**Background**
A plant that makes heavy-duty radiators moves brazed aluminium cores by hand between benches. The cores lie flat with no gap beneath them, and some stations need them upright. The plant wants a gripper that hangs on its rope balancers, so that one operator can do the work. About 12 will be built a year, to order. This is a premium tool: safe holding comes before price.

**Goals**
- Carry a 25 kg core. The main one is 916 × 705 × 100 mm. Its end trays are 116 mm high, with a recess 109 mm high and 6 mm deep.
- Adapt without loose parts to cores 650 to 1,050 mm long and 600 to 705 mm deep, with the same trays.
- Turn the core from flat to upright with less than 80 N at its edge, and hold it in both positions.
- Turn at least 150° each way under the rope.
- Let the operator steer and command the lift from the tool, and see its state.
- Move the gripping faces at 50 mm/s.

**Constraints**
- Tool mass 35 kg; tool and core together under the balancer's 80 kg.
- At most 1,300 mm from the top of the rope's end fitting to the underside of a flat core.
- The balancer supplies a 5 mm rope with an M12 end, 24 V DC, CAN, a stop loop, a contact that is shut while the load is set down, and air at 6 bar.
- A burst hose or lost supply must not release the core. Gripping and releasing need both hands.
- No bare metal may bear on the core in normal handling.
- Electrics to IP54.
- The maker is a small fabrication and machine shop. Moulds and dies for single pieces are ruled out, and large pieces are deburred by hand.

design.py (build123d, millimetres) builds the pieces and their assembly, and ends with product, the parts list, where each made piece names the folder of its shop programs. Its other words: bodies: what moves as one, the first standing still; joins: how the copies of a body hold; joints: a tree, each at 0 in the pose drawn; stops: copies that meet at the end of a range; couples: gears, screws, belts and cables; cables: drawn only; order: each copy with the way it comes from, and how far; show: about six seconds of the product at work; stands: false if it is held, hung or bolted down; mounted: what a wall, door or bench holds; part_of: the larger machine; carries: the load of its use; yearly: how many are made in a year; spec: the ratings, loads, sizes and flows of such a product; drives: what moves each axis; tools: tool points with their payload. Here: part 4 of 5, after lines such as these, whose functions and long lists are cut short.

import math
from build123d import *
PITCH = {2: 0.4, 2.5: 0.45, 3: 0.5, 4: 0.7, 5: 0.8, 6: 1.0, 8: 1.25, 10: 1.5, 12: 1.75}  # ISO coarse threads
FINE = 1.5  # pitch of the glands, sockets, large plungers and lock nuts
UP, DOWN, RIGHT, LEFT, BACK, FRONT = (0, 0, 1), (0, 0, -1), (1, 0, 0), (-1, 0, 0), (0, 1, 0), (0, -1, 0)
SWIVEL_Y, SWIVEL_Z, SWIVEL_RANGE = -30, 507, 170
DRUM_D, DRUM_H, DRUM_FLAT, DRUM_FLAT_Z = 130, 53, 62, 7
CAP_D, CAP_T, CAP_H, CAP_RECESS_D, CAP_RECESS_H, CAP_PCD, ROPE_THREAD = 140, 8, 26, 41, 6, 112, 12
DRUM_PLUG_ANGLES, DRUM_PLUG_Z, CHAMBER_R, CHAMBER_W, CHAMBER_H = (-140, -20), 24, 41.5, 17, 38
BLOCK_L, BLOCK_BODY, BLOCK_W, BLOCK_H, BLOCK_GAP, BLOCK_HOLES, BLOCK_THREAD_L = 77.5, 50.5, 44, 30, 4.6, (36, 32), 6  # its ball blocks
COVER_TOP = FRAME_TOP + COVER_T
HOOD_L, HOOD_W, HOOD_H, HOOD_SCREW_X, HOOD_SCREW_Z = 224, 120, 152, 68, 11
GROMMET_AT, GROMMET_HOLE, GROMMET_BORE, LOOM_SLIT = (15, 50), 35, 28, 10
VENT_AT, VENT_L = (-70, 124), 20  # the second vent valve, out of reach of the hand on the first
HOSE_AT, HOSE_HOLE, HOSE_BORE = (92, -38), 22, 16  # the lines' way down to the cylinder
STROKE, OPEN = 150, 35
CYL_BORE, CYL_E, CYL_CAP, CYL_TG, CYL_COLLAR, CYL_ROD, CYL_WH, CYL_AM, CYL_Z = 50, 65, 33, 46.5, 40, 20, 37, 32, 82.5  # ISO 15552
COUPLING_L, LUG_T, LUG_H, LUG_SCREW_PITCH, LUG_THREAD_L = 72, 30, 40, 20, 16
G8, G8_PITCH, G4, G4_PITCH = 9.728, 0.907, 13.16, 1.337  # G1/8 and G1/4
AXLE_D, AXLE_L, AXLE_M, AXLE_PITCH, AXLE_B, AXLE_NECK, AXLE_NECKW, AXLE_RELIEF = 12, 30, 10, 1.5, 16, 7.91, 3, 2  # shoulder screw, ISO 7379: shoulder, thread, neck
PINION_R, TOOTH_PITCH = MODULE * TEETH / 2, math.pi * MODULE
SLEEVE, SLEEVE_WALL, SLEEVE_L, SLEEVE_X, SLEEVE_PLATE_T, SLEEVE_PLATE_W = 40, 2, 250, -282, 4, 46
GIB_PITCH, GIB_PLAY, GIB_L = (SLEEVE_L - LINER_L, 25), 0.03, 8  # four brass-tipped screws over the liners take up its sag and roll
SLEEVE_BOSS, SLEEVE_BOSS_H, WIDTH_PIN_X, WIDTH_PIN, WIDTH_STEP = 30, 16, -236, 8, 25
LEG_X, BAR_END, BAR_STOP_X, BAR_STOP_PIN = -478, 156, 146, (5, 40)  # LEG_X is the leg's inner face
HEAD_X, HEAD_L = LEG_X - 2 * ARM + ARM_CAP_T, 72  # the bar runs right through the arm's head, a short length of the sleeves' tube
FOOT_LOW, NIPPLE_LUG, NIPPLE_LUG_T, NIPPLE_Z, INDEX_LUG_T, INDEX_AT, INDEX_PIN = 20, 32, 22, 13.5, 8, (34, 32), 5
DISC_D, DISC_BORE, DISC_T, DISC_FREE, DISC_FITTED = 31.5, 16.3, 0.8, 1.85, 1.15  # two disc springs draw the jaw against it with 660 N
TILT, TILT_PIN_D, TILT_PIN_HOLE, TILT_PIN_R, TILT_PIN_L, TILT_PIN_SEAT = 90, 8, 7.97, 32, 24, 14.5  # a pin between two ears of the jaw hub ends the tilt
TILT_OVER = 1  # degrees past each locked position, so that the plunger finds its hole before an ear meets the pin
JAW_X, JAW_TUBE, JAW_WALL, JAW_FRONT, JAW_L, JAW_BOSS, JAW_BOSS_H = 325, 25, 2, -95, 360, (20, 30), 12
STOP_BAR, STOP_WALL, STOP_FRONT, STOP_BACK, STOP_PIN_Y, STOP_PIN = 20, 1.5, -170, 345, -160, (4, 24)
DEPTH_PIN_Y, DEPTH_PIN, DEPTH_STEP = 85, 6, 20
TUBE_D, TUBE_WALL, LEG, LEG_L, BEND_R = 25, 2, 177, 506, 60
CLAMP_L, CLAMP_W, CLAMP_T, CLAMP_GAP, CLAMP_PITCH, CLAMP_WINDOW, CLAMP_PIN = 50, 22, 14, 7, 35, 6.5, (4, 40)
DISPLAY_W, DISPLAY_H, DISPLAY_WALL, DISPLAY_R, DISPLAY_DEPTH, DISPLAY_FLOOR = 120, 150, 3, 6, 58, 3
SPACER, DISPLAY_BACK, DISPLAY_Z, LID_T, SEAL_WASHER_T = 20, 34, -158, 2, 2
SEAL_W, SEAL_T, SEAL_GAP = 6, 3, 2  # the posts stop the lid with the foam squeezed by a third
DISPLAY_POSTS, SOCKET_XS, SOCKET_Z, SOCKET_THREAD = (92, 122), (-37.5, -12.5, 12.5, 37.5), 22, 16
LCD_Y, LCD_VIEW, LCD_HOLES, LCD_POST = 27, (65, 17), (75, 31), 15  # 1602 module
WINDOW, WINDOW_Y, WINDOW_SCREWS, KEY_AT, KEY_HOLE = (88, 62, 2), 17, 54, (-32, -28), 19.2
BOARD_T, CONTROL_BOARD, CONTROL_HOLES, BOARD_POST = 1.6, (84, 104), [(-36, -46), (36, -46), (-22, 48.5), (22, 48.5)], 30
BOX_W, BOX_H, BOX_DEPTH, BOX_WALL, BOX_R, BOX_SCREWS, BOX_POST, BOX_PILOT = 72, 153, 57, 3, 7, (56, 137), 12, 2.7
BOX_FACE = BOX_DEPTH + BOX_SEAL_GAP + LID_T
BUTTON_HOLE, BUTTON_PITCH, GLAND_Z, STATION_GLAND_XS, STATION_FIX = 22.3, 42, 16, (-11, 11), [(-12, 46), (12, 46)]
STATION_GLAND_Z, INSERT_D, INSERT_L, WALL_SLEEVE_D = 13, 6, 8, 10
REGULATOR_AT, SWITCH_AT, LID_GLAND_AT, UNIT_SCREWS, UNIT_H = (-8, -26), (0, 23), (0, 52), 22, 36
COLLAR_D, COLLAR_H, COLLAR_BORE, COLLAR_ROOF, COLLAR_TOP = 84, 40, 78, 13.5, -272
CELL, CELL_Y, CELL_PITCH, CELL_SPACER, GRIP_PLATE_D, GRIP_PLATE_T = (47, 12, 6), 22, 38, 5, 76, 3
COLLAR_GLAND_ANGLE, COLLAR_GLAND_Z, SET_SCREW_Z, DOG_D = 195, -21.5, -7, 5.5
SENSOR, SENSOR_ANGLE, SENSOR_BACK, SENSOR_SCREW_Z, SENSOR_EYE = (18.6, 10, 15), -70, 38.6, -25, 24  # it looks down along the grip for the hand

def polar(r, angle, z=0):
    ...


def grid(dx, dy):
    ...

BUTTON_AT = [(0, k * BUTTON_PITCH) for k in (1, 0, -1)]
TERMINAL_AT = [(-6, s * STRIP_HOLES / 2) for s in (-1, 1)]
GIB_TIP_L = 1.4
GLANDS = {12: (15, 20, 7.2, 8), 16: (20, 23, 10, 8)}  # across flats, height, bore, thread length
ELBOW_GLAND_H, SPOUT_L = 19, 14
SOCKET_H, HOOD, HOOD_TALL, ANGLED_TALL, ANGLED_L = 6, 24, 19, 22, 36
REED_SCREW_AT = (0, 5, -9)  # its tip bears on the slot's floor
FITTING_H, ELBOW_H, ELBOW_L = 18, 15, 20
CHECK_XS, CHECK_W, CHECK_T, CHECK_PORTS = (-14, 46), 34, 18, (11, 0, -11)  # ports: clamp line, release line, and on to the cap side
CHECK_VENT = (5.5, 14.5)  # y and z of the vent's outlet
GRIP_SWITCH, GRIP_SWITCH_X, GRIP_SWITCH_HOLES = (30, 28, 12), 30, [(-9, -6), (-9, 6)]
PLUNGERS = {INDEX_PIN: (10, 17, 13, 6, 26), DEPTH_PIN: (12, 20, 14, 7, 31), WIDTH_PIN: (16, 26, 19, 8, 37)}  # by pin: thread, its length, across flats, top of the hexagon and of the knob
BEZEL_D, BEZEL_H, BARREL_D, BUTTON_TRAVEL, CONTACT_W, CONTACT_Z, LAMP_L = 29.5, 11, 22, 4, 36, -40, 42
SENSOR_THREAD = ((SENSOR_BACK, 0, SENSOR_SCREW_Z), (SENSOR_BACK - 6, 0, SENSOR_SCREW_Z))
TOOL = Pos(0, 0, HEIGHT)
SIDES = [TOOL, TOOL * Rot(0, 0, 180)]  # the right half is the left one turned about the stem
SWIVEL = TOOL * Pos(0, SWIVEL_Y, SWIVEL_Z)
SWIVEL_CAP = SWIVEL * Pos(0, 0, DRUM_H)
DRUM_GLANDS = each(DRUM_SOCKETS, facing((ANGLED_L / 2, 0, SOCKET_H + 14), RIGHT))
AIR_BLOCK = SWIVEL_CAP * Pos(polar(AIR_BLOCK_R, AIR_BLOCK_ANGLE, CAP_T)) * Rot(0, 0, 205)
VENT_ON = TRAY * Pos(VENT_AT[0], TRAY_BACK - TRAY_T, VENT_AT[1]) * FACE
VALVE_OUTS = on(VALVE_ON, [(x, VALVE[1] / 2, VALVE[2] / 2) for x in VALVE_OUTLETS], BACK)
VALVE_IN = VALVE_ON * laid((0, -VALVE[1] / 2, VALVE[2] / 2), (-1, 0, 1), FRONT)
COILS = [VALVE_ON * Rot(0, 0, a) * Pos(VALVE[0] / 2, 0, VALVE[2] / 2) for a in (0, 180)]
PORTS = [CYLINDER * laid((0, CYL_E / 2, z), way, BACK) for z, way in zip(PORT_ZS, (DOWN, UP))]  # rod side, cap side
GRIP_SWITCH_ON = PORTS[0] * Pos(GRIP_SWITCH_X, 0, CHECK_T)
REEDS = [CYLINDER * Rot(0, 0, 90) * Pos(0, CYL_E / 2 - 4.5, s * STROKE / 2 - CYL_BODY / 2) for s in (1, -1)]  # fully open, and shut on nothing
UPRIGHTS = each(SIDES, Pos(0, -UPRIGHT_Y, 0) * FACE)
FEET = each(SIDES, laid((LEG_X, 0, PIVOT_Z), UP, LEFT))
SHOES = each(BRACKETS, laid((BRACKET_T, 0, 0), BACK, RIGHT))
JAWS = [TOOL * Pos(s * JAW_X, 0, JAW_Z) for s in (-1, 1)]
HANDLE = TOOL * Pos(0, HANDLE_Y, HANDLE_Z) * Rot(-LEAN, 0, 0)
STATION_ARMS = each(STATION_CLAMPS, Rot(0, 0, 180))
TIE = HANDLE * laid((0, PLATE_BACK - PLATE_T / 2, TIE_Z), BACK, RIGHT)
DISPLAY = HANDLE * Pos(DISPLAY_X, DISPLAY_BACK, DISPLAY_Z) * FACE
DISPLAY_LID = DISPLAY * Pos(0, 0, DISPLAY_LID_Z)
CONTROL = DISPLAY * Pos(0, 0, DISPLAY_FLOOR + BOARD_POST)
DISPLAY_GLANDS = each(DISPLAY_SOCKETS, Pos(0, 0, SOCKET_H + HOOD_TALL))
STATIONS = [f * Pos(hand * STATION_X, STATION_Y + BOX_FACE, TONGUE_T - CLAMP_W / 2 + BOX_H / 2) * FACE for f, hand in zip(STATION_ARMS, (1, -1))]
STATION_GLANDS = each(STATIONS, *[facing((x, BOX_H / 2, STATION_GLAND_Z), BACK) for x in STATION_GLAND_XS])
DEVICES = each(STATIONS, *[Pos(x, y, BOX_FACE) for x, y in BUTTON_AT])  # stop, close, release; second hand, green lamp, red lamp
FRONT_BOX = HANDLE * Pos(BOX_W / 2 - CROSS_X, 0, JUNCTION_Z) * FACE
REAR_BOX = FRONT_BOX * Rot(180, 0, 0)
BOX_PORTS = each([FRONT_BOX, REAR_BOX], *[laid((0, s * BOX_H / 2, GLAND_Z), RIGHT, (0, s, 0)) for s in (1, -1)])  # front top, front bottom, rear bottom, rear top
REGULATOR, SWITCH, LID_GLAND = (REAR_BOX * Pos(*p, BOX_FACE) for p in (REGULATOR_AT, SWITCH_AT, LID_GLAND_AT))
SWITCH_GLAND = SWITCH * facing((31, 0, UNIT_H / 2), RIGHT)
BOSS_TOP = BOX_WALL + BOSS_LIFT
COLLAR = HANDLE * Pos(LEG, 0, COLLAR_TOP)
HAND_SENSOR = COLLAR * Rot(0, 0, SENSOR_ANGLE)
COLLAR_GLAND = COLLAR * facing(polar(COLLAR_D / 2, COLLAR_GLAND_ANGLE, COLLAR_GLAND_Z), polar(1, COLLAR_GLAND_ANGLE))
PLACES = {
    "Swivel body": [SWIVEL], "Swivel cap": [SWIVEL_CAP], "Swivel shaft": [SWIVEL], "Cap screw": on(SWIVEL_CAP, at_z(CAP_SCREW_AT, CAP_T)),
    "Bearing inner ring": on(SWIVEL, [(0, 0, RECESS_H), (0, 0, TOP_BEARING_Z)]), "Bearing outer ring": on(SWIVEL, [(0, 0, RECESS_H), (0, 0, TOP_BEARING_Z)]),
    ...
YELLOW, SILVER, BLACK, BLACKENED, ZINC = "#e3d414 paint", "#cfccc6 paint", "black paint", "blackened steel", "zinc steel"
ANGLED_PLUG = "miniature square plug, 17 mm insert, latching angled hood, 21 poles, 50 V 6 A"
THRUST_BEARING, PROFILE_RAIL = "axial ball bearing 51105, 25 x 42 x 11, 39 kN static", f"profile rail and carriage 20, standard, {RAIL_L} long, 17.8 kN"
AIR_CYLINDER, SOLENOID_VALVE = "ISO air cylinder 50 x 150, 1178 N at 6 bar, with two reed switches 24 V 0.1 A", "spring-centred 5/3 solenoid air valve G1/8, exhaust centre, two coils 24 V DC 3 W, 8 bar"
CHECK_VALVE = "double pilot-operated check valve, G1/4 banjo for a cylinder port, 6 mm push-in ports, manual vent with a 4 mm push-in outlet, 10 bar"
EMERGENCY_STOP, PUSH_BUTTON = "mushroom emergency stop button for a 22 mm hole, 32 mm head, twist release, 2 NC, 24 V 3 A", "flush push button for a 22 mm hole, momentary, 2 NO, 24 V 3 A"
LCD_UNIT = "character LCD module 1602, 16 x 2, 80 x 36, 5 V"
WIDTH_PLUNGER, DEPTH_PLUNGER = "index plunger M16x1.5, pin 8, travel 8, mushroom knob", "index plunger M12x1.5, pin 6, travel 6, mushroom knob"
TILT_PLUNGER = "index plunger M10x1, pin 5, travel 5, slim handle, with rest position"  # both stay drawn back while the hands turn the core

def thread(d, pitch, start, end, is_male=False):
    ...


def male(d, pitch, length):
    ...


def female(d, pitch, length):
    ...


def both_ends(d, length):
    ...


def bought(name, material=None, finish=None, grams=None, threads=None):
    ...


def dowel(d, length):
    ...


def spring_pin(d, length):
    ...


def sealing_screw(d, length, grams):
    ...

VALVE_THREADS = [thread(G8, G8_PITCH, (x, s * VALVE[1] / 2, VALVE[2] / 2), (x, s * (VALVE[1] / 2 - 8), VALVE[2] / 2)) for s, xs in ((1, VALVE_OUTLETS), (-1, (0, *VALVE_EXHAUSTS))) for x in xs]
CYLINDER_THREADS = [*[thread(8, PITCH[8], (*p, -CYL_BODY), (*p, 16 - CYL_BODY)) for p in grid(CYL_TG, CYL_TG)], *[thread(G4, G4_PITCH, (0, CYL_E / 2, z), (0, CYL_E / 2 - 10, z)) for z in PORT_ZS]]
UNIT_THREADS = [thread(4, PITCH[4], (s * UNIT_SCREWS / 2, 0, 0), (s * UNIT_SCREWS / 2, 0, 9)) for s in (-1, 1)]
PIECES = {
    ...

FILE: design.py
    "Rope terminal": bought("swaged rope terminal M12 for 5 mm wire rope", "stainless steel", "stainless steel", 38, male(ROPE_THREAD, PITCH[12], 18)),
    "Terminal lock screw": bought("ISO4026 M6x10"),
    "Air block": bought("push-in union block for 6 mm air tube, M6 stud, 10 bar", "aluminium", "aluminium", 20, male(6, 1, 7)),
    "Plug latch": bought(ANGLED_PLUG, "pa6", "black plastic", 3),
    "Angled plug": bought(ANGLED_PLUG, "pa6", "grey plastic", 28, [thread(12, FINE, (ANGLED_L / 2, 0, 14), (ANGLED_L / 2 - 10, 0, 14))]),
    "Socket": bought("miniature square panel socket, 17 mm insert, 24 mm flange, M16 stub, 21 poles, 50 V 6 A", "pa6", "black plastic", 12, male(SOCKET_THREAD, FINE, 8)),
    "Drum gland": bought("cable gland M12 x 1.5, nylon, IP68", "pa6", "grey plastic", 4, male(12, FINE, GLANDS[12][3])),
    "Cross bolt": bought("ISO4017 M12x65"),
    "Cross spacer": bought("spacer sleeve 12.5 x 17 x 10", "steel", "zinc steel", 8),
    "Cross nut": bought("ISO7040 M12"),  # run on only until it touches: the bolt is a clevis pin, and must not draw the fork shut
    "Earth screw": bought("ISO7380 M6x10", finish=ZINC),  # a bonding point; on 24 V the tool needs no earth wire
    "Flange screw": bought("ISO4762 M8x25"),
    "Cable tie": {**bought("cable tie 3.6 x 140, nylon, 180 N", "pa66", "white plastic", 0.7), "flexible": True},
    "End screw": bought("ISO10642 M6x25"),
    "Rail": bought(PROFILE_RAIL, "bearing steel", "ground steel", 840),
    "Rail screw": bought("ISO4762 M5x20"),
    "Rail block": bought(PROFILE_RAIL, "bearing steel", "ground steel", 300, [thread(5, PITCH[5], (*p, BLOCK_H), (*p, BLOCK_H - BLOCK_THREAD_L)) for p in grid(*BLOCK_HOLES)]),
    "Buffer": bought("rubber buffer 15 x 15, M4 stud", "rubber", "black rubber", 5, male(4, PITCH[4], 6)),
    "Cover screw": bought("ISO7380 M5x12", finish=ZINC),
    "Tray screw": bought("ISO7380 M4x12"),
    "Clinch nut": bought("CLINCH M4"),
    "Upper cover screw": bought("ISO7380 M4x8", finish=ZINC),
    "Grommet": bought("rubber grommet for a 35 mm hole, 35 x 28", "rubber", "black rubber", 4),
    "Tray grommet": bought("rubber grommet for a 22 mm hole, 22 x 16", "rubber", "black rubber", 2),
    "Valve": bought(SOLENOID_VALVE, "aluminium", "aluminium", 78, VALVE_THREADS),
    "Valve coil": bought(SOLENOID_VALVE, "pa6 over copper", "black plastic", 61),
    "Valve fitting": bought("push-in pneumatic fitting G1/8, 6 mm tube, straight, 10 bar", "brass", "nickel", 9, male(G8, G8_PITCH, 6)),
    "Valve elbow": bought("push-in elbow G1/8, 6 mm tube, swivelling, 10 bar", "brass", "nickel", 12, male(G8, G8_PITCH, 6)),
    "Check valve": bought(CHECK_VALVE, "aluminium", "anodised aluminium", 95, [thread(3, PITCH[3], (GRIP_SWITCH_X + x, y, CHECK_T), (GRIP_SWITCH_X + x, y, CHECK_T - 5)) for x, y in GRIP_SWITCH_HOLES]),
    "Banjo bolt": bought(CHECK_VALVE, "brass", "nickel", 32, [thread(G4, G4_PITCH, (0, 0, -CHECK_T), (0, 0, -CHECK_T - 8), True)]),
    "Vent valve": bought("push-button air valve 2/2, spring-closed, M12 x 1.5 neck, 4 mm push-in port, 10 bar", "aluminium", "aluminium", 18, male(12, FINE, 8)),
    "Grip switch": bought("flange-mounted differential air pressure switch, 1 to 10 bar, 24 V 0.5 A", "pa66", "black plastic", 25),
    "Grip switch screw": bought("ISO7045 M3x16"),
    "Throttle": bought("exhaust throttle with silencer G1/8", "brass", "brass", 14, male(G8, G8_PITCH, 6)),
    "Valve screw": bought("ISO7045 M3x25"),
    "Valve nut": bought("ISO10511 M3"),
    "Cylinder": bought(AIR_CYLINDER, "aluminium", "anodised aluminium", 1290, CYLINDER_THREADS),
    "Piston rod": bought(AIR_CYLINDER, "chromed steel C45", "chrome", 740, [thread(16, FINE, (0, 0, CYL_WH), (0, 0, CYL_WH + CYL_AM), True)]),
    "Coupling": bought("floating rod coupling M16 x 1.5", "steel", "zinc steel", 430, [*female(16, FINE, CYL_AM + 2), thread(16, FINE, (0, 0, COUPLING_L), (0, 0, COUPLING_L + 22), True)]),
    "Rod nut": bought("ISO4035 M16x1.5"),
    "Cylinder screw": bought("ISO10642 M8x25"),
    "Cylinder elbow": bought("push-in elbow G1/4, 6 mm tube, swivelling, 10 bar", "brass", "nickel", 19, male(G4, G4_PITCH, 6)),
    "Reed switch": bought(AIR_CYLINDER, "pa6", "black plastic", 6, [thread(2.5, PITCH[2.5], REED_SCREW_AT, (0, 0, REED_SCREW_AT[2]))]),
    "Reed screw": bought("ISO4026 M2.5x5"),
    "Pinion bush": bought("sintered bush 12 x 16 x 16", "sintered bronze", "bronze", 10),
    "Pinion axle": bought("shoulder screw 12 x 30, M10, ISO 7379, 12.9", "alloy steel 12.9", BLACKENED, 49.1, [thread(AXLE_M, AXLE_PITCH, (0, 0, -AXLE_NECKW), (0, 0, -AXLE_B), True)]),  # set with thread locker, at 6 N m only: its shoulder seats on aluminium
    "Gib screw": bought("set screw with brass tip M6 x 8, socket 3", "steel, 45H", BLACKENED, 1, [thread(6, PITCH[6], (0, 0, GIB_TIP_L), (0, 0, GIB_L), True)]),  # set with thread locker
    "Hanger bolt": bought("ISO10642 M12x30", finish=BLACKENED),  # set with thread locker
    "Hanger nut": bought("ISO4032 M12", finish=BLACKENED),
    "Block screw": bought("ISO4762 M5x16"),
    "Lug screw": bought("ISO7380 M8x25"),
    "Rack screw": bought("ISO4762 M5x16"),
    "Width plunger": bought(WIDTH_PLUNGER, "steel", "blackened steel", 35, male(16, FINE, PLUNGERS[WIDTH_PIN][1])),
    "Width knob": bought(WIDTH_PLUNGER, "hardened steel pin with a pa6 knob", "black plastic", 35),
    "Width nut": bought("ISO4035 M16x1.5", finish=BLACKENED),
    "Bar plug": bought("tube end plug for tube 35 x 35 x 2", "ldpe", "black plastic", 5),
    "Bar stop pin": spring_pin(*BAR_STOP_PIN),
    "Pivot bush": bought("flanged sintered bush 16 x 22 x 16, flange 28 x 3", "sintered bronze", "bronze", 24),
    "Pivot shim": bought("shim ring 16 x 22 x 1", "steel", "bright steel", 1.4),
    "Disc spring": {**bought(f"disc spring DIN 2093 C, {DISC_D} x {DISC_BORE} x {DISC_T}, free height {DISC_FREE}, 690 N", "spring steel 51CrV4", BLACKENED, 3.6), "flexible": True},
    "Circlip": {**bought("shaft circlip DIN 471 16 x 1, groove 15.2 x 1.1", "spring steel", "blackened steel", 0.8), "flexible": True},
    "Grease nipple": bought("grease nipple M8 x 1, straight", "steel", "zinc steel", 5, male(8, 1, 5.5)),
    "Tilt plunger": bought(TILT_PLUNGER, "steel", "zinc steel", 10, male(10, 1, PLUNGERS[INDEX_PIN][1])),
    "Tilt handle": bought(TILT_PLUNGER, "hardened steel pin with a pa6 knob", "#a8401c plastic", 10),
    "Tilt nut": bought("ISO4035 M10x1"),
    "Tilt pin": dowel(TILT_PIN_D, TILT_PIN_L),
    "Shoe screw": bought("ISO7380 M5x6"),
    "Rest screw": bought("ISO4762 M5x25"),
    "Rest nut": bought("ISO7040 M5"),
    "Depth plunger": bought(DEPTH_PLUNGER, "steel", "blackened steel", 16, male(12, FINE, PLUNGERS[DEPTH_PIN][1])),
    "Depth knob": bought(DEPTH_PLUNGER, "hardened steel pin with a pa6 knob", "black plastic", 16),
    "Depth nut": bought("ISO4035 M12x1.5", finish=BLACKENED),
    "Stop bar plug": bought("tube end plug for tube 20 x 20 x 1.5", "ldpe", "black plastic", 2),
    "Stop bar pin": spring_pin(*STOP_PIN),
    "Stop pad screw": bought("ISO7380 M5x12"),
    "Core": {**bought("brazed radiator core 916 x 705 x 100", "aluminium", "aluminium", 25000), "prop": True},
    "Handlebar plug": bought("tube end plug for round tube 25 x 2", "ldpe", "black plastic", 4),
    "Top clamp bolt": bought("ISO7380 M6x50", finish=ZINC),
    "Display bolt": bought("ISO7380 M6x50", finish=ZINC),
    "Display screw": bought("ISO7380 M6x14"),
    "Clamp bolt": bought("ISO7380 M6x55", finish=ZINC),
    "Station bolt": bought("ISO7380 M6x40", finish=ZINC),
    "Clamp nut": bought("ISO7040 M6"),
    "Sealing washer": bought("washer 6.4 x 16 x 2 with a bonded EPDM lip", "stainless steel", "stainless steel", 2),
    "Wall sleeve": bought("spacer sleeve 6.4 x 10 x 3", "stainless steel", "stainless steel", 1),  # it keeps the printed wall out of the clamped stack
    "Clamp pin": spring_pin(*CLAMP_PIN),
    "Spiral wrap": {**bought("spiral wrapping band for cables, 28 mm", "ldpe", "black plastic", 22), "flexible": True},
    "Window screw": sealing_screw(3, 8, 0.7),
    "Window nut": bought("ISO10511 M3"),
    "Lid post": bought("hexagon standoff M4 x 60, female-female", "brass", "brass", 19, both_ends(4, DISPLAY_DEPTH + SEAL_GAP)),
    "Post screw": sealing_screw(4, 10, 1.7),
    "Board post": bought("hexagon standoff M3 x 30, female-female", "brass", "brass", 5, both_ends(3, BOARD_POST)),
    "Board screw": sealing_screw(3, 8, 0.7),
    "LCD module": bought(LCD_UNIT, "glass-filled epoxy board", "black", 30),
    "LCD glass": bought(LCD_UNIT, "glass", "#c8dc78 plastic", 2),
    "LCD post": bought("hexagon standoff M2 x 15, female-female", "brass", "brass", 1.4, both_ends(2, LCD_POST)),
    "LCD screw": bought("ISO7045 M2x6"),
    "Menu key": bought("piezo panel key 19 mm, 24 V 0.2 A, no travel", "aluminium", "black", 14, male(19, 1, 14)),
    "Menu key nut": bought("hex lock nut M19x1", "brass", "nickel", 3, female(19, 1, 2.5)),
    "Straight plug": bought("miniature square plug, 17 mm insert, latching straight hood 24 x 24, 21 poles, 50 V 6 A", "pa6", "black plastic", 18, [thread(16, FINE, (0, 0, HOOD_TALL), (0, 0, HOOD_TALL - 10))]),
    "Grey gland": bought("cable gland M16 x 1.5, nylon, IP68", "pa6", "#8c96a0 plastic", 7, male(16, FINE, GLANDS[16][3])),
    "Elbow gland": bought("elbow cable gland M16 x 1.5, nylon, IP68", "pa6", "#8c96a0 plastic", 9, male(16, FINE, GLANDS[16][3])),
    "Black gland": bought("cable gland M16 x 1.5, nylon, IP68", "pa6", "black plastic", 7, male(16, FINE, GLANDS[16][3])),
    "Loom gland": bought("cable gland M16 x 1.5 with a multi-hole insert, nylon, IP65", "pa6", "black plastic", 7, male(16, FINE, GLANDS[16][3])),
    "Blanking plug": bought("blind rubber grommet for a 16.4 mm hole", "rubber", "black rubber", 2),
    "Large lock nut": bought("hex lock nut M16x1.5", "brass", "nickel", 3, female(16, FINE, 2.8)),
    "Small gland": bought("cable gland M12 x 1.5, nylon, IP68", "pa6", "black plastic", 4, male(12, FINE, GLANDS[12][3])),
    "Small lock nut": bought("hex lock nut M12x1.5", "brass", "nickel", 2, female(12, FINE, 2.8)),
    "Lid screw": bought("TAPPING 3.5x16"),
    "Station screw": bought("ISO7380 M5x20", finish=ZINC),
    "Station insert": bought("INSERT M5x8"),
    "Junction screw": bought("ISO7380 M5x14"),
    "Junction nut": bought("ISO7040 M5"),
    "Stop barrel": bought(EMERGENCY_STOP, "pa66", "black plastic", 12, male(BARREL_D, FINE, 14)),
    "Stop head": bought(EMERGENCY_STOP, "pa66", "#d81e14 plastic", 14),
    "Stop contacts": bought(EMERGENCY_STOP, "pa66", "grey plastic", 34, female(BARREL_D, FINE, -12)),
    "Stop legend": bought(EMERGENCY_STOP, "pc", "#f0c400 plastic", 1),
    "Button barrel": bought(PUSH_BUTTON, "pa66", "black plastic", 12, male(BARREL_D, FINE, 14)),
    "Button cap": bought(PUSH_BUTTON, "pc", "black plastic", 3),
    "Button contacts": bought(PUSH_BUTTON, "pa66", "grey plastic", 22, female(BARREL_D, FINE, -12)),
    "Green lamp": bought("signal lamp 22 mm, LED, 24 V AC/DC, green, screw terminals", "pc", "#5fe6c8 plastic", 17, male(BARREL_D, FINE, 27)),
    "Red lamp": bought("signal lamp 22 mm, LED, 24 V AC/DC, red, screw terminals", "pc", "#d81e28 plastic", 17, male(BARREL_D, FINE, 27)),
    "Lamp nut": bought("round panel nut M22x1.5", "pa6", "black plastic", 2, female(BARREL_D, FINE, 5)),
    "Terminal strip": bought("screw terminal block, 10 ways at 8 mm, 2.5 mm2, 24 A", "pa6", "white plastic", 28),
    "Terminal screw": bought("TAPPING 2.9x13"),
    "Valve board screw": bought("TAPPING 2.9x9.5"),
    "Regulator": bought("miniature air pressure regulator, 6 mm push-in ports, 0.5 to 8 bar", "pa66", "black plastic", 95, UNIT_THREADS),
    "Pressure switch": bought("air pressure switch, 1 to 10 bar, 24 V 0.5 A", "pa66", "black plastic", 70, [*UNIT_THREADS, thread(16, FINE, (31, 0, UNIT_H / 2), (21, 0, UNIT_H / 2))]),
    "Unit screw": sealing_screw(4, 8, 1.5),
    "Grip bush": bought("wrapped composite bush 25 x 28 x 20", "mild steel strip with sintered bronze and PTFE lining", "tin-plated steel", 19),  # bonded into a wide seat, where it springs open enough to slide on drawn tube
    "Grip screw": bought("ISO7380 M3x8"),
    "Load cell": bought("bending beam load cell 47 x 12 x 6, 5 kg, 5 V bridge", "aluminium", "aluminium", 8, [thread(4, PITCH[4], (s * CELL_PITCH / 2, 0, 0), (s * CELL_PITCH / 2, 0, CELL[2])) for s in (-1, 1)]),
    "Cell spacer": bought("aluminium spacer 4.3 x 8 x 5", "aluminium", "aluminium", 0.5),
    "Upper cell screw": bought("ISO7380 M4x25"),
    "Lower cell screw": bought("ISO7380 M4x14"),
    "Collar set screw": bought("dog point set screw ISO 4028 M8 x 25", "steel", "blackened steel", 8, male(8, PITCH[8], 21)),
    "Hand sensor": bought("miniature diffuse photoelectric sensor, 100 mm with background suppression, 5 V 15 mA, NPN output", "abs", "black plastic", 4, [thread(3, PITCH[3], *SENSOR_THREAD)]),
    "Sensor screw": bought("ISO7380 M3x8", finish=ZINC),
    "Grip stop screw": bought("ISO7380 M4x30"),  # set with thread locker
    "Grip stop nut": bought("ISO10511 M4"),  # it is set before the collar goes on, and then turns with its screw
}
for name, piece in PIECES.items():
    if "bought" not in piece:
        piece["folder"] = name.lower().replace(" ", "_")


def copies(name, *numbers):
    return [f"{name}-{n}" for n in numbers or range(1, len(PLACES[name]) + 1)]


def every(*names):
    return [c for name in names for c in copies(name)]


def share(side, *names):
    """The copies of the left (1) or the right (2) half."""
    return [c for name in names for half in [len(PLACES[name]) // 2] for c in copies(name)[(side - 1) * half:side * half]]


def place_of(copy):
    name, number = copy.rsplit("-", 1)
    return PLACES[name][int(number) - 1]


def spot(place, point=(0, 0, 0)):
    return [round(v, 3) for v in (place * Pos(*point)).position]


def aim(place, way=UP):
    return [round(v, 6) for v in (place * Pos(*way)).position - place.position]


HANDS = {1: "left", 2: "right"}
BODIES = {
    "swivel": every("Swivel body", "Swivel cap", "Cap screw", "Bearing outer ring", "Thrust race", "Drum pin", "Rope terminal", "Terminal lock screw", "Air block", "Angled plug", "Plug latch", "Drum gland") + copies("Socket", 1, 2),
    "pinion": every("Pinion", "Pinion bush"),
    "core": copies("Core"),
    "stop button": copies("Stop head"),
    **{f"button {n}": copies("Button cap", n) for n in (1, 2, 3)},
}
for side, hand in HANDS.items():
    BODIES[f"{hand} carriage"] = share(side, "Rail block", "Block screw", "Upright", "Rack", "Rack screw", "Hanger", "Hanger bolt", "Hanger nut", "Sleeve", "Sleeve plate", "Sleeve boss",
                                       "Sleeve liner", "Gib screw", "Width plunger", "Width nut")
    BODIES[f"{hand} arm"] = share(side, "Slide bar", "Bar plug", "Bar stop pin", "Arm head", "Upper leg", "Knee", "Lower leg", "Doubler", "Arm cap", "Doubler cap", "Pivot bush", "Thrust washer",
                                  "Grease nipple", "Tilt plunger", "Tilt nut", "Tilt pin") + [f"{hand.title()} foot-1"]
    BODIES[f"{hand} jaw"] = share(side, "Jaw bracket", "Jaw hub", "Pivot pin", "Pivot shim", "Disc spring", "Circlip", "Pad shoe", "End pad", "Shoe screw", "Rest pad", "Rest screw", "Rest nut",
                                  "Jaw tube", "Jaw boss", "Depth plunger", "Depth nut")
    BODIES[f"{hand} depth stop"] = share(side, "Stop bar", "Stop bar plug", "Stop bar pin", "Stop plate", "Stop pad", "Stop pad screw")
    BODIES[f"{hand} width knob"], BODIES[f"{hand} tilt handle"], BODIES[f"{hand} depth knob"] = (copies(name, side) for name in ("Width knob", "Tilt handle", "Depth knob"))
BODIES["left carriage"] += every("Drive lug", "Lug screw", "Piston rod", "Rod nut", "Coupling")
MOVING = {c for body in BODIES.values() for c in body}
BODIES["frame"] = [c for c in every(*PLACES) if c not in MOVING]


def joined(how, *pairs):
    """Each copy of the first name to its share of the copies of the second."""
    out = []
    for first, second in pairs:
        a, b = (copies(n) if n in PLACES else [n] for n in (first, second))
        count = max(len(a), len(b))
        out += [[a[k * len(a) // count], b[k * len(b) // count], how] for k in range(count)]
    return out


JOINS = [
    *joined("weld", ("Stem", "Stem flange"), ("Stem cap", "Stem"), ("Trim bar", "Stem cap"), ("Outrigger", "Stem"), ("Handlebar plate", "Outrigger"),
            ("Sleeve plate", "Sleeve"), ("Sleeve boss", "Sleeve"), ("Hanger", "Sleeve plate"), ("Slide bar", "Arm head"), ("Upper leg", "Arm head"), ("Doubler", "Arm head"),
            ("Doubler", "Upper leg"), ("Knee", "Upper leg"), ("Lower leg", "Knee"), ("Arm cap", "Arm head"), ("Arm cap", "Slide bar"), ("Doubler cap", "Doubler"), ("Left foot", "Lower leg-1"),
            ("Right foot", "Lower leg-2"), ("Jaw hub", "Jaw bracket"), ("Jaw tube", "Jaw bracket"), ("Jaw boss", "Jaw tube"), ("Stop plate", "Stop bar"), ("Display floor", "Display frame")),
    *joined("press", ("Bearing outer ring", "Swivel body"), ("Bearing inner ring", "Swivel shaft"), ("Thrust shaft washer", "Swivel shaft"), ("Drum pin", "Swivel body"), ("Shaft pin", "Swivel shaft"),
            ("Pinion bush", "Pinion"), ("Pivot pin", "Jaw bracket"), ("Pivot pin", "Jaw hub"), ("Bar plug", "Slide bar"), ("Stop bar plug", "Stop bar"), ("Handlebar plug", "Handlebar"),
            ("Tilt pin-1", "Left foot"), ("Tilt pin-2", "Right foot"), ("Bar stop pin", "Slide bar"), ("Stop bar pin", "Stop bar"), ("Clamp pin", "Handlebar"), ("Clinch nut", "Valve tray")),
    *joined("rests", ("Thrust race", "Swivel body")),  # the hanging weight keeps it from turning
    *joined("press", ("Station insert", "Station box")),  # they are melted in
    *[[f"Pivot bush-{n}", f"{HANDS[(n + 1) // 2].title()} foot-1", "press"] for n in range(1, 5)],
    *[[plug, socket, "press"] for plug, socket in zip(every("Angled plug", "Straight plug"), copies("Socket"))],  # a latch of the hood also holds each plug
    *joined("snap", ("Grommet", "Upper cover"), ("Tray grommet", "Valve tray"), ("Circlip", "Pivot pin"), ("Blanking plug", "Junction box-2")),
    *joined("glue", ("End pad", "Pad shoe"), ("Sleeve liner", "Sleeve"), ("Thrust washer-1", "Left foot"), ("Thrust washer-2", "Right foot"),
            ("Display gasket", "Display frame"), ("Window", "Display lid"), ("Grip bush", "Grip sleeve")),
    *joined("glue", ("Junction box-1", "Junction box-2")),  # sealant between their backs shuts the bolt and wire holes
    *joined("clamp", ("Clamp half", "Handlebar"), ("Left station arm", "Handlebar"), ("Right station arm", "Handlebar")),
    *joined("tie", ("Spiral wrap", "Cross strip"), ("Cable tie", "Handlebar plate")),
]


def joint(name, kind, on_body, moves, place, way=UP, **more):
    return {"name": name, "type": kind, "on": on_body, "moves": moves, "at": spot(place), "axis": aim(place, way), **more}


def plunger(name, on_body, knob, body, travel):
    return joint(name, "slide", on_body, name, place_of(knob), range=[0, travel], holds_by=[knob, body])


CLAMP_RANGE, AWAY = [-OPEN, STROKE - OPEN], 800
EMPTY = {"core.slide": AWAY}
WIDTH_RANGE = [SLEEVE_X + SLEEVE_L + BAR_STOP_PIN[0] / 2 - BAR_STOP_X, SLEEVE_X - HEAD_X - HEAD_L]
DEPTH_RANGE = [JAW_FRONT + JAW_L - STOP_BACK, JAW_FRONT - STOP_PIN_Y - STOP_PIN[0] / 2]
TILT_RANGE = [-TILT_OVER, TILT + TILT_OVER]
JOINTS = [
    joint("swivel", "hinge", "swivel", "frame", SWIVEL, range=[-SWIVEL_RANGE, SWIVEL_RANGE]),
    joint("pinion", "hinge", "frame", "pinion", place_of("Pinion-1"), after=EMPTY),
    joint("core", "turn-slide", "frame", "core", place_of("Core-1"), FRONT, about=LEFT, range={"slide": [0, AWAY], "turn": [0, TILT]}, comes_out=True, after=EMPTY),
    plunger("stop button", "frame", "Stop head-1", "Stop barrel-1", BUTTON_TRAVEL) | {"axis": aim(DEVICES[0], DOWN)},
    *[plunger(f"button {n}", "frame", f"Button cap-{n}", f"Button barrel-{n}", BUTTON_TRAVEL) | {"axis": aim(DEVICES[n], DOWN)} for n in (1, 2, 3)],
]
STOPS = [{"joint": "swivel", "at": s * SWIVEL_RANGE, "between": ["Shaft pin-1", "Drum pin-1"]} for s in (-1, 1)]
COUPLES = [{"follows": "pinion", "drive": "left clamp", "ratio": math.degrees(1 / PINION_R), "between": ["Pinion-1", "Rack-1"]},
           {"follows": "right clamp", "drive": "pinion", "ratio": math.radians(PINION_R), "between": ["Rack-2", "Pinion-1"]}]
for side, hand in HANDS.items():
    carriage, arm, jaw = (f"{hand} {link}" for link in ("carriage", "arm", "jaw"))
    JOINTS += [
        joint(f"{hand} clamp", "slide", "frame", carriage, place_of(f"Rail-{side}"), RIGHT, range=CLAMP_RANGE, after=EMPTY),
        plunger(f"{hand} width knob", carriage, f"Width knob-{side}", f"Width plunger-{side}", WIDTH_PIN),
        joint(f"{hand} width", "slide", carriage, arm, place_of(f"Sleeve-{side}"), RIGHT, range=WIDTH_RANGE, after={**EMPTY, f"{hand} width knob": WIDTH_PIN}, holds_by=[f"Width knob-{side}", f"Slide bar-{side}"]),
        plunger(f"{hand} tilt handle", arm, f"Tilt handle-{side}", f"Tilt plunger-{side}", INDEX_PIN),
        joint(f"{hand} tilt", "hinge", arm, jaw, FEET[side - 1], axis=LEFT, range=TILT_RANGE, after={**EMPTY, f"{hand} tilt handle": INDEX_PIN}, holds_by=[f"Tilt handle-{side}", f"Jaw bracket-{side}"]),
        plunger(f"{hand} depth knob", jaw, f"Depth knob-{side}", f"Depth plunger-{side}", DEPTH_PIN),
        joint(f"{hand} depth", "slide", jaw, f"{hand} depth stop", JAWS[side - 1], BACK, range=DEPTH_RANGE, after={**EMPTY, f"{hand} depth knob": DEPTH_PIN}, holds_by=[f"Depth knob-{side}", f"Stop bar-{side}"]),
    ]
    STOPS += [{"joint": f"{hand} {name}", "at": at, "between": [f"{a}-{side}", f"{b}-{side}"]} for name, at, a, b in (
        ("clamp", -OPEN, "Upright", "Buffer"), ("width", WIDTH_RANGE[0], "Bar stop pin", "Sleeve"), ("width", WIDTH_RANGE[1], "Arm head", "Sleeve"),
        ("tilt", TILT_RANGE[0], "Tilt pin", "Jaw hub"), ("tilt", TILT_RANGE[1], "Tilt pin", "Jaw hub"), ("depth", DEPTH_RANGE[0], "Stop plate", "Jaw tube"), ("depth", DEPTH_RANGE[1], "Stop bar pin", "Jaw tube"))]

# The lift of 2,800 mm is the balancer's own axis: its rope, cables and air tube end on the swivel.
# Rails: 24 V 1 A from the balancer (plug 2), fused on the control board; 5 V 0.15 A from that board's regulator, for controller, CAN, display, grip bridge and hand sensor;
#   24 V 0.25 A for the valve coils, which comes only through the stop button's second channel; air at 6 bar through the regulator.
# Stop button: channel 1 is the balancer's stop loop (plug 2, control board, plug 1, terminal strip, left station). Channel 2 cuts both coils: the valve springs to its centre,
#   and the check valve on the cylinder halts the jaws and keeps the core. Its vent button, under the housing, frees the jaws by hand only while the vent valve behind the tray is held too.
# Clamp cylinder: valve coils 1 and 2, 3 W each, from two drivers with free-wheel diodes on the valve board, by the lid gland and the grommet.
# Two hands, held to run: each driver is fed through the right station's button and then the close or the release button (stations, terminal strip, valve board).
#   The release coil returns to ground only through the balancer's load-set-down contact (plug 1, control board, plug 2). A second contact of each button is a controller input.
# Gripped: the pressure switch (supply over 5 bar) in series with the grip switch (rod side 4.5 bar over the cap side, 345 N a jaw). Together they keep the clamp driver fed,
#   so that leaks are made up. Reed switch 1 reports fully open, reed switch 2 shut on nothing.
# Eight cores run unbroken from plug 1 to the valve board: four to its drivers, two from the reed switches, gripped and load set down.
# Lamps: two drivers on the valve board, along the cross strip. The terminal strip joins 24 V, ground, both stop channels, the two coil feeds and the three button inputs.
# Grip: load cell and hand sensor by plug 4; the cell commands the lift only while the sensor sees a hand, and is zeroed while it sees none. CAN to the balancer: plug 3, with a TVS array.


def via(place, *points, body="frame"):
    return [(body, Vector(spot(place, p))) for p in points]


def through(gland, x=0, y=0, body="frame", low=-8, high=24):
    """From the inside of a gland to just past its dome."""
    return via(gland, (x, y, low), (x, y, high), body=body)


def cable(d, finish, *runs):
    """Straight runs between the corners, each corner rounded as widely as its two runs allow."""
    bodies, corners = zip(*[corner for run in runs for corner in run])
    legs = [b - a for a, b in zip(corners, corners[1:])]
    wants = [0, *[math.tan(math.radians(a.get_angle(b)) / 2) for a, b in zip(legs, legs[1:])], 0]
    radii = [leg.length / max(a + b, 0.001) for leg, a, b in zip(legs, wants, wants[1:])]
    stations = [(bodies[0], corners[0], legs[0].normalized())]
    for k in range(1, len(legs)):
        a, b = legs[k - 1].normalized(), legs[k].normalized()
        reach = wants[k] * min(radii[k - 1], radii[k], max(15 * d, 40))
        start, end = corners[k] - a * reach, corners[k] + b * reach
        middle = (start + end) / 2 + (corners[k] - (start + end) / 2) / (1 + math.hypot(1, wants[k]))
        stations += [(bodies[k], start, a), (bodies[k], middle, (a + b).normalized()), (bodies[k], end, b)]
    stations.append((bodies[-1], corners[-1], legs[-1].normalized()))
    kept = [s for s, after in zip(stations, stations[1:]) if (after[1] - s[1]).length > d / 2] + stations[-1:]
    return {"d": d, "finish": finish, "through": [[body, [round(v, 2) for v in at], [round(v, 4) for v in way]] for body, at, way in kept]}


def coil(r, start, turns, low, rise):
    return via(SWIVEL_CAP, *[polar(r, start + 60 * k, low + rise * k / 6) for k in range(round(6 * turns))], body="swivel")


def station_core(side, gland, device, x, y):
    """One core from a gland of a button station to a terminal."""
    gland_x, (_, device_y), lane = STATION_GLAND_XS[gland], BUTTON_AT[device], math.copysign(24 + 2.5 * device, x)
    way = [(gland_x, BOX_H / 2 - 8, STATION_GLAND_Z), (gland_x, 61, STATION_GLAND_Z), (lane, 61, STATION_GLAND_Z)]
    if abs(x) > BARREL_D / 2:
        way += [(lane, device_y + y, BOX_FACE - LID_T + CONTACT_Z), (x, device_y + y, BOX_FACE - LID_T + CONTACT_Z)]
    else:
        way += [(lane, device_y, 9), (x, device_y, 9), (x, device_y, BOX_FACE - LAMP_L)]
    return cable(1.4, "blue plastic" if x < 0 else "brown plastic", via(STATIONS[side - 1], *way))


SHEATH, BLUE_TUBE, CORE_WIRE, TERMINAL = "black rubber", "#4f7fc4 plastic", "grey plastic", CONTACT_W / 2 - 4
CONTROL_PLUGS, KEY_PLUG, LCD_PLUG = [(x, -44) for x in (-21, -3, 9.5, 23)], (-12, -28), (-13, LCD_Y + LCD_HOLES[1] / 2)
VALVE_PLUGS = {"strip": (0, -14), "lamps": (-11, 22), "pressure": (11, 22), "hood": (0, 39)}
POLE_X, POLE_Z, PLUG_END = TERMINAL_AT[0][0] + 6, BOSS_TOP + 5, BOSS_TOP + BOARD_T
HOOD_WAY = {"hose": (0, 6), "coil 1": (6, -2), "coil 2": (6, 4), "reed 1": (-5, -5), "reed 2": (-1, -7), "grip": (3, -7)}  # y and z in the grommet
TRAY_WAY = {"clamp": (-3.2, -1.8), "release": (3.2, -1.8), "vent": (0, -5.7), "reed 1": (-4, 4), "reed 2": (0, 5), "grip": (4, 4)}  # x and y in the tray's grommet


def to_hood(name):
    y, z = GROMMET_AT[0] + HOOD_WAY[name][0], COVER_TOP + GROMMET_AT[1] + HOOD_WAY[name][1]
    return via(TOOL, (-HOOD_L / 2 - 38, y - 20, z), (-HOOD_L / 2 - 38, y, z))[1:] + via(TOOL, (-HOOD_L / 2 + 22, y, z))


def from_valve_board(name, x, y):
    return via(REAR_BOX, (x + VALVE_PLUGS["hood"][0], y + VALVE_PLUGS["hood"][1], PLUG_END), (x, y + VALVE_PLUGS["hood"][1], 26), (x, y + LID_GLAND_AT[1], 44)) + via(LID_GLAND, (x, y, 60)) + to_hood(name)


def down_tray(name, *steps):
    """Points from the line's place in the tray's grommet: x and y from there, z of the tool."""
    return via(TOOL * Pos(*HOSE_AT) * Pos(*TRAY_WAY[name]), *steps)


def tied(x, y):
    return via(TIE, (x, y, -50), (x, y, 45))


CABLES = [
    cable(5, "bright steel", via(SWIVEL_CAP, (0, 0, CAP_H + 8), (0, 0, 120), body="swivel")),
    cable(7, SHEATH, via(SWIVEL_CAP, polar(CHAMBER_R, DRUM_PLUG_ANGLES[0], 0), polar(CHAMBER_R, DRUM_PLUG_ANGLES[0], 52), body="swivel"), coil(68, -60, 1.2, 56, 40)),
    cable(7, SHEATH, via(SWIVEL_CAP, polar(CHAMBER_R, DRUM_PLUG_ANGLES[1], 0), polar(CHAMBER_R, DRUM_PLUG_ANGLES[1], 52), body="swivel"), coil(68, 60, 1.2, 56, 40)),
    cable(6, "#16266a plastic", via(AIR_BLOCK, (-12, 0, 10), (-50, 0, 10), body="swivel"), coil(84, 60, 1.5, 30, 14)),
    *[cable(4, CORE_WIRE, via(SWIVEL, polar(CHAMBER_R, a, DRUM_H + 2), polar(CHAMBER_R, a, DRUM_PLUG_Z), polar(DRUM_FLAT + SOCKET_H, a, DRUM_PLUG_Z), body="swivel")) for a in DRUM_PLUG_ANGLES],
    # slack loops over the swivel
    cable(7, SHEATH, via(DRUM_GLANDS[0], (0, 0, -12), (0, 0, 42), body="swivel"), via(TOOL, (-165, -45, 572), (-230, -70, 530), body="swivel"), via(TOOL, (-150, -135, 452)), tied(-4.6, 31.5), via(HANDLE, (64, 32, 6)), through(DISPLAY_GLANDS[1], low=-14, high=36)[::-1]),
    cable(7, SHEATH, via(DRUM_GLANDS[1], (0, 0, -12), (0, 0, 42), body="swivel"), via(TOOL, (-50, -125, 566), (-124, -132, 535), body="swivel"), via(TOOL, (-112, -160, 452)), tied(3.4, 31.5), via(HANDLE, (88, 32, 6)), through(DISPLAY_GLANDS[2], low=-14, high=36)[::-1]),
    cable(6, BLUE_TUBE, via(AIR_BLOCK, (12, 0, 10), (95, 0, 10), body="swivel"), via(TOOL, (-232, -60, 532), body="swivel"), via(TOOL, (-152, -126, 448)), tied(0, 25), via(HANDLE, (45, 80, -36), (-128, 80, -36)), via(REGULATOR, (0, -4, UNIT_H / 2))),

    # on the handlebar
    cable(7, SHEATH, via(BOX_PORTS[0], (7, 0, ELBOW_GLAND_H), (50, 0, ELBOW_GLAND_H)), via(HANDLE, (-42, 46, -24), (62, 64, -50), (62, 62, -2)), through(DISPLAY_GLANDS[0], low=-14, high=54)[::-1]),
    cable(7, SHEATH, through(DISPLAY_GLANDS[3], low=-14, high=52), via(HANDLE, (166, 44, -6), (166, 44, -235), (88, 36, -285)), through(COLLAR_GLAND, high=46)[::-1]),
    cable(7, SHEATH, through(BOX_PORTS[1], high=34), via(HANDLE, (-142, -6, -268)), through(STATION_GLANDS[0], high=42)[::-1]),
    cable(7, SHEATH, through(STATION_GLANDS[1], high=42), via(HANDLE, (-146, 4, -254), (-146, -24, -253), (140, -24, -253), (135, 30, -262)), through(STATION_GLANDS[2], high=42)[::-1]),
    cable(5, SHEATH, via(REAR_BOX, (*VALVE_PLUGS["lamps"], PLUG_END), (*VALVE_PLUGS["lamps"], 34), (-2.6, 48, 34), (-2.6, 62, GLAND_Z)), via(BOX_PORTS[2], (-2.6, 0, 42)), via(HANDLE, (-140, -4, -245), (-135, -23, -245), (135, -23, -245), (128, 30, -255)), through(STATION_GLANDS[3], high=38)[::-1]),
    cable(4.5, SHEATH, via(REAR_BOX, (*VALVE_PLUGS["pressure"], PLUG_END), (*VALVE_PLUGS["pressure"], 34), (2.6, 48, 34), (2.6, 62, GLAND_Z)), via(BOX_PORTS[2], (2.6, 0, 44)), via(HANDLE, (-14, -4, -249), (-26, 60, -195)), through(SWITCH_GLAND, low=-12, high=72)[::-1]),
    # inside the boxes
    *[cable(3.5, CORE_WIRE, via(DISPLAY, (x, DISPLAY_H / 2 + SOCKET_H, SOCKET_Z), (x, 58, SOCKET_Z), (x_plug, 20, 18), (x_plug, y - 22, 18)), via(CONTROL, (x_plug, y - 22, 24), (x_plug, y, 24), (x_plug, y, BOARD_T)))
      for x, (x_plug, y) in zip(SOCKET_XS, CONTROL_PLUGS)],
    *[cable(1.2, CORE_WIRE, via(DISPLAY_LID, (KEY_AT[0], KEY_AT[1] + y, -18), (KEY_AT[0], KEY_AT[1] + y, -23), (KEY_PLUG[0], KEY_PLUG[1] + y, -21)), via(CONTROL, (KEY_PLUG[0], KEY_PLUG[1] + y, BOARD_T))) for y in (-1.25, 1.25)],
    cable(2.5, CORE_WIRE, via(CONTROL, (*LCD_PLUG, BOARD_T), (*LCD_PLUG, BOARD_T + LCD_POST))),  # the display's row of 16 long pins
    *[cable(2.5, CORE_WIRE, start, via(FRONT_BOX, (0, s * 54, GLAND_Z), (20, s * 50, POLE_Z), (20, s * 28, POLE_Z), (POLE_X, s * 28, POLE_Z)))
      for s, start in ((1, via(BOX_PORTS[0], (7, 0, ELBOW_GLAND_H), (-1, 0, ELBOW_GLAND_H))), (-1, via(BOX_PORTS[1], (0, 0, -8))))],
    cable(2.8, CORE_WIRE, via(FRONT_BOX, (POLE_X, 4, POLE_Z), (27, 4, POLE_Z)), via(REAR_BOX, (27, 0, 30), (*VALVE_PLUGS["strip"], 30), (*VALVE_PLUGS["strip"], PLUG_END))),
    cable(3, CORE_WIRE, via(BOX_PORTS[0], (7, 0, ELBOW_GLAND_H), (-1, 0, ELBOW_GLAND_H)), via(FRONT_BOX, (0, 54, GLAND_Z), (12, 44, 32), (24, 0, 32)), via(REAR_BOX, (24, 0, 25), (*VALVE_PLUGS["strip"], 25), (*VALVE_PLUGS["strip"], PLUG_END))),
    cable(2.5, CORE_WIRE, via(STATIONS[0], *[(x, y, STATION_GLAND_Z) for x, y in zip(sorted(STATION_GLAND_XS * 2), (BOX_H / 2 - 8, 59, 59, BOX_H / 2 - 8))])),  # three cores pass on to the right button
    *[station_core(1, 0, 0, s * TERMINAL, y) for s in (-1, 1) for y in (-10, 10)],
    *[station_core(1, gland, device, s * TERMINAL, y) for device in (1, 2) for gland, s, y in ((0, -1, 10), (0, 1, 10), (0, -1, -10), (1, 1, -10))],
    *[station_core(2, 0, 0, s * TERMINAL, y) for s in (-1, 1) for y in (-10, 10)],
    *[station_core(2, 1, device, s * 5, 0) for device in (1, 2) for s in (-1, 1)],
    cable(2.5, CORE_WIRE, via(COLLAR_GLAND, (0, 0, -8), (0, 0, -17)), via(COLLAR, (-20, CELL_Y - CELL[1] / 2, COLLAR_GLAND_Z))),
    cable(2, CORE_WIRE, via(COLLAR_GLAND, (0, 0, -8), (0, 0, -16)), via(HAND_SENSOR, (26, -22, COLLAR_GLAND_Z), (28, -SENSOR[1] / 2, COLLAR_GLAND_Z))),
    # to the valve and the cylinder
    cable(4, SHEATH, from_valve_board("coil 1", -2.2, 0), via(TOOL, (-40, 24, 200), (55, 33, 205)), via(COILS[0], (25, -3, 16))),
    cable(4, SHEATH, from_valve_board("coil 2", 2.2, 0), via(TOOL, (-75, -2, 250), (-75, 0, 284), (-75, 33, 284)), via(COILS[1], (25, -3, 16))),
    *[cable(2.5, SHEATH, from_valve_board(name, 1.3 * s, 3.4), down_tray(name, (-130, 0, 200 + 3 * s), (0, 0, 200 + 3 * s), (0, 0, 162), (4, 5.5, 146), (4, 5.5, 124.5)), via(reed, (0, 14, 10), (0, 5, 10)))
      for name, s, reed in zip(("reed 1", "reed 2"), (-1, 1), REEDS)],
    cable(2.5, SHEATH, from_valve_board("grip", 0, -3.3), down_tray("grip", (-130, 0, 208), (0, 0, 208), (0, 0, 160), (18, 0, 160)), via(GRIP_SWITCH_ON, (34, 77, 6), (34, 0, 6), (10, 0, 6))),
    cable(4, BLUE_TUBE, via(REGULATOR, (0, 8, UNIT_H / 2)), via(SWITCH, (REGULATOR_AT[0], -7, UNIT_H / 2))),
    cable(6, BLUE_TUBE, via(REGULATOR, (0, 0, UNIT_H - 10), (0, 0, UNIT_H + 80)), to_hood("hose"), via(VALVE_IN, (ELBOW_L + 32, 0, ELBOW_H), (6, 0, ELBOW_H))),
    *[cable(6, BLUE_TUBE, via(fitting, (0, 0, 6), (0, 0, 42 + out)), down_tray(name, (0, 90, 305 + out), (0, 0, 305 + out), (0, 0, 170), (0, 0, 141 + out)),
            via(PORTS[0], *[(x, y, CHECK_T / 2) for x, y in ((124 + out, 58.5 + out), (124 + out, port), (CHECK_XS[1] - 12, port))]))
      for name, fitting, port, out in zip(("clamp", "release"), VALVE_OUTS[::-1], CHECK_PORTS, (0, 10))],
    cable(4, BLUE_TUBE, via(VENT_ON, (0, 0, VENT_L - 8), (0, 0, 106)), down_tray("vent", (0, -4.3, COVER_TOP + VENT_AT[1]), (0, 0, 186), (0, 0, 166), (0, -3.3, 136)),
          via(PORTS[0], *[(x, y, CHECK_VENT[1]) for x, y in ((118, 53.5), (118, CHECK_VENT[0]), (CHECK_XS[1] - 8, CHECK_VENT[0]))])),  # it passes round the end of the rack
    cable(6, BLUE_TUBE, via(PORTS[0], (CHECK_XS[1] - 12, CHECK_PORTS[2], CHECK_T / 2), (145, CHECK_PORTS[2], CHECK_T / 2)), via(PORTS[1], (42, 0, ELBOW_H), (6, 0, ELBOW_H))),
]


def first(*names):
    return [{"put": list(names)}]


def put(names, way, travel):
    return [{"put": names.split(", ") if isinstance(names, str) else names, "from": list(way), "travel": travel}]


def fit(names, travel=30, way=UP):
    """Each copy comes along an axis of its own; those that come the same way go in together."""
    steps = {}
    for copy in names:
        steps.setdefault(tuple(aim(place_of(copy), way)), []).append(copy)
    return [step for direction, together in steps.items() for step in put(together, direction, travel)]


def fit_inside(names, box, lift=12):
    """Nuts and screws go in through the open face of a box, then onto their thread."""
    return [{"put": [copy], "path": [[lift * v for v in aim(place_of(copy))], [70 * v for v in aim(box)]]} for copy in names]


def unit(names, travel=30, way=UP):
    return put(names, aim(place_of(names[0]), way), travel)


def group(name, steps, way, travel):
    return [{"group": name, "steps": steps}, *put([f"@{name}"], way, travel)]


def plunger_steps(side, use):
    """The lock nut is run onto the plunger first."""
    body, knob, nut = (f"{use} {part}-{side}" for part in ("plunger", "knob", "nut"))
    return group(f"{HANDS[side]} {use.lower()} plunger", first(body, knob) + fit([nut], 35, DOWN), aim(place_of(body)), 30)


def rail_steps(side):
    """The blocks are run on from the rail's outer end, once it is screwed down."""
    outer, inner = share(side, "Rail block")
    return fit(share(side, "Rail")) + fit(share(side, "Rail screw")) + fit([inner], 270, LEFT) + fit([outer], 130, LEFT)


def upright_steps(side):
    """With both pairs of blocks equally far out, the rack goes sideways into mesh, in plain sight."""
    own = lambda *names: share(side, *names)
    steps = first(*own("Upright")) + fit(own("Rack"), way=BACK) + fit(own("Rack screw"))
    return group(f"{HANDS[side]} upright", steps, aim(UPRIGHTS[side - 1]), 40) + fit(own("Block screw"))


def arm_steps(side):
    own, out = lambda *names: share(side, *names), aim(SIDES[side - 1], LEFT)
    steps = first(*own("Slide bar")) + put(own("Arm head"), out, HEAD_L + 5) + fit(own("Arm cap")) + put(own("Upper leg"), DOWN, 40) + put(own("Doubler"), out, 40) + fit(own("Doubler cap"))
    for part in (own("Knee"), own("Lower leg"), [f"{HANDS[side].title()} foot-1"]):
        steps += put(part, DOWN, 40)
    steps += fit(own("Pivot bush", "Grease nipple", "Tilt pin", "Bar plug")) + fit(own("Thrust washer"), way=DOWN)
    return steps + unit(own("Tilt plunger", "Tilt handle"), 25) + fit(own("Tilt nut"))


def sleeve_steps(side):
    """The bar's play is set on the bench. A spanner holds each nut behind the hanger while its bolt is run in."""
    own = lambda *names: share(side, *names)
    outer, inner = own("Sleeve liner")
    steps = first(*own("Sleeve")) + fit(own("Sleeve plate")) + fit(own("Sleeve boss")) + put(own("Hanger"), UP, 30) + fit([outer], 35, LEFT) + fit([inner], 35, RIGHT)
    steps += group(f"{HANDS[side]} arm", arm_steps(side), aim(SIDES[side - 1], LEFT), BAR_END - SLEEVE_X + 10) + fit(own("Bar stop pin"), 45) + fit(own("Gib screw"), 12) + plunger_steps(side, "Width")
    nuts = [step for nut, way in zip(own("Hanger nut"), (LEFT, RIGHT)) for step in put([nut], aim(SIDES[side - 1], way), 30)]
    return group(f"{HANDS[side]} sleeve", steps, DOWN, 45) + nuts + fit(own("Hanger bolt"), 35)


def jaw_steps(side):
    own = lambda *names: share(side, *names)
    steps = first(*own("Jaw bracket")) + fit(own("Jaw hub")) + fit(own("Jaw tube")) + fit(own("Jaw boss")) + fit(own("Pivot pin"), 60, DOWN)
    steps += group(f"{HANDS[side]} pad", first(*own("Pad shoe")) + fit(own("End pad")), aim(SHOES[side - 1]), 20) + fit(own("Shoe screw"))
    steps += fit(own("Rest pad"), way=DOWN) + fit(own("Rest screw")) + fit(own("Rest nut"))
    stop = first(*own("Stop bar")) + fit(own("Stop plate")) + put(own("Stop pad"), FRONT, 20) + fit(own("Stop pad screw")) + fit(own("Stop bar plug"))
    steps += group(f"{HANDS[side]} depth stop", stop, BACK, STOP_BACK - STOP_FRONT)
    return steps + fit(own("Stop bar pin")) + plunger_steps(side, "Depth")


def pivot_steps(side):
    """A sleeve presses the circlip down on the springs until it drops into its groove."""
    (inner, outer), springs = share(side, "Pivot shim"), share(side, "Disc spring")
    steps = group(f"{HANDS[side]} jaw", jaw_steps(side), aim(SIDES[side - 1], RIGHT), 50)
    return steps + [step for copy in (inner, *springs, outer, f"Circlip-{side}") for step in put([copy], aim(FEET[side - 1]), 30)]


def station_steps(side):
    own, up = lambda *names: share(side, *names), aim(STATIONS[side - 1])
    lid = first(*own("Station lid"))
    if side == 1:
        lid += unit(every("Stop barrel", "Stop head", "Stop legend")) + fit(copies("Stop contacts"), way=DOWN)
    for n in (1, 2) if side == 1 else (3,):
        lid += unit([f"Button barrel-{n}", f"Button cap-{n}"]) + fit([f"Button contacts-{n}"], way=DOWN)
    if side == 2:
        lid += fit(every("Green lamp", "Red lamp"), 50) + fit(copies("Lamp nut"), 50)
    steps = first(*own("Station box")) + fit(own("Station insert") + copies("Small gland", 2 * side - 1, 2 * side)) + fit_inside(copies("Small lock nut", 2 * side - 1, 2 * side), STATIONS[side - 1])
    steps += fit([f"Box gasket-{side}"]) + group(f"{HANDS[side]} station lid", lid, up, 60) + fit(copies("Lid screw")[4 * side - 4:4 * side])
    return steps + fit([f"{HANDS[side].title()} station arm-1"], way=DOWN) + fit(own("Station screw"))


BOARD_STEPS = first("Control board-1") + fit(copies("LCD post")) + fit(copies("LCD screw", 1, 2, 3, 4)) + unit(every("LCD module", "LCD glass")) + fit(copies("LCD screw", 5, 6, 7, 8))
DISPLAY_LID_STEPS = first("Display lid-1") + fit(every("Window", "Menu key")) + fit(every("Window screw", "Menu key nut")) + fit(copies("Window nut"))
DISPLAY_STEPS = first("Display frame-1") + fit(copies("Display floor"), way=DOWN) + fit(copies("Socket", 3, 4, 5, 6)) + fit_inside(copies("Large lock nut", 1, 2, 3, 4), DISPLAY)
JUNCTION_STEPS = (first("Junction box-1") + fit(copies("Junction box", 2)) + fit(["Elbow gland-1", "Black gland-2", "Loom gland-1", "Blanking plug-1"])
                  + fit_inside(copies("Large lock nut", 5, 6), FRONT_BOX, 7) + fit_inside(copies("Large lock nut", 7), REAR_BOX, 7) + fit(copies("Junction screw"), 60) + fit(copies("Junction nut"), 60)
                  + fit(copies("Wall sleeve"), 10, DOWN))
AIR_STEPS = first("Air lid-1") + fit(every("Regulator", "Pressure switch")) + fit([*copies("Unit screw"), "Grey gland-4", "Loom gland-2"]) + fit(copies("Large lock nut", 8))
GRIP_STEPS = (first("Grip sleeve-1") + fit(copies("Grip bush", 1)) + fit(copies("Grip bush", 2), way=DOWN) + fit(copies("Grip plate")) + fit([*copies("Grip screw"), "Cell spacer-2"])
              + fit(copies("Load cell")) + fit(["Lower cell screw-1", "Cell spacer-1", "Grip stop screw-1"], 35) + fit(copies("Grip stop nut"))
              + group("collar", first("Grip collar-1") + fit(copies("Hand sensor"), way=DOWN) + fit(copies("Sensor screw")), aim(COLLAR), 45) + fit(["Upper cell screw-1", "Small gland-5"]))
HANDLEBAR_STEPS = [
    *first("Handlebar-1"), *group("grip", GRIP_STEPS, aim(HANDLE, DOWN), LEG_L + COLLAR_TOP + 10), *fit(every("Collar set screw", "Handlebar plug")),
    *fit(copies("Clamp pin"), 45), *fit(copies("Clamp half"), way=BACK), *fit(copies("Cross strip"), 70, FRONT), *fit(copies("Clamp bolt", 1, 2, 3, 4), 80), *fit(copies("Clamp nut", 1, 2, 3, 4), 15),
    *[step for n in (1, 2) for step in fit([f"Box spacer-{n}"], way=FRONT) + fit(share(n, "Display bolt"), 80)], *group("display box", DISPLAY_STEPS, aim(DISPLAY), 70),
    *fit_inside(copies("Sealing washer", 1, 2, 3, 4), DISPLAY), *fit_inside(copies("Display screw"), DISPLAY, 16),
    *fit(every("Lid post", "Board post"), 65), *fit(copies("Post screw", 1, 2, 3, 4) + copies("Board screw", 1, 2, 3, 4)),
    *group("boards", BOARD_STEPS, aim(DISPLAY), 40), *fit(copies("Board screw", 5, 6, 7, 8), 35), *fit(copies("Display gasket")),
    *group("display lid", DISPLAY_LID_STEPS, aim(DISPLAY), 30), *fit(copies("Post screw", 5, 6, 7, 8)), *fit(copies("Straight plug"), 12), *fit_inside([*copies("Grey gland", 1, 2, 3), "Black gland-1"], DISPLAY, 9),
    *group("junction boxes", JUNCTION_STEPS, aim(FRONT_BOX), 130), *fit(copies("Clamp bolt", 5, 6), 80),
    *fit_inside(["Sealing washer-5"], FRONT_BOX), *fit_inside(["Clamp nut-5"], FRONT_BOX), *fit_inside(["Sealing washer-6"], REAR_BOX), *fit_inside(["Clamp nut-6"], REAR_BOX),
    *fit(every("Terminal strip", "Valve board"), 60), *fit(every("Terminal screw", "Valve board screw"), 60), *fit(copies("Box gasket", 3, 4)), *fit(copies("Blank lid")),
    *group("air lid", AIR_STEPS, aim(REAR_BOX), 20), *fit(copies("Lid screw")[8:]),
    *[step for side in HANDS for step in group(f"{HANDS[side]} station", station_steps(side), aim(STATION_ARMS[side - 1], BACK), 30) + fit(share(side, "Station bolt"), 80)],
    {"put": ["Spiral wrap-1"], "in_place": "wound"},
]
STEM_STEPS = first("Stem flange-1") + put("Stem-1", UP, 20) + put("Stem cap-1", UP, 20) + put("Trim bar-1", UP, 20) + put("Outrigger-1", FRONT, 20) + put("Handlebar plate-1", FRONT, 20)
DRIVE_STEPS = (first("Right end plate-1") + fit(copies("Buffer", 2)) + put(every("Cylinder", "Piston rod", "Reed switch"), LEFT, 20) + fit(every("Cylinder screw", "Cylinder elbow", "Reed screw"))
               + unit(every("Check valve", "Banjo bolt")) + fit(copies("Grip switch")) + fit(copies("Grip switch screw")) + fit(copies("Rod nut"), 40) + fit(copies("Coupling"), 40) + put("Drive lug-1", LEFT, 30))
VALVE_STEPS = first(*every("Valve", "Valve coil")) + fit(every("Valve fitting", "Valve elbow", "Throttle"))
TRAY_STEPS = first("Valve tray-1") + fit(every("Clinch nut", "Tray grommet"), 10) + fit(copies("Vent valve")) + fit(copies("Small lock nut", 5)) + group("valve", VALVE_STEPS, FRONT, 30) + fit(copies("Valve screw")) + fit(copies("Valve nut"))
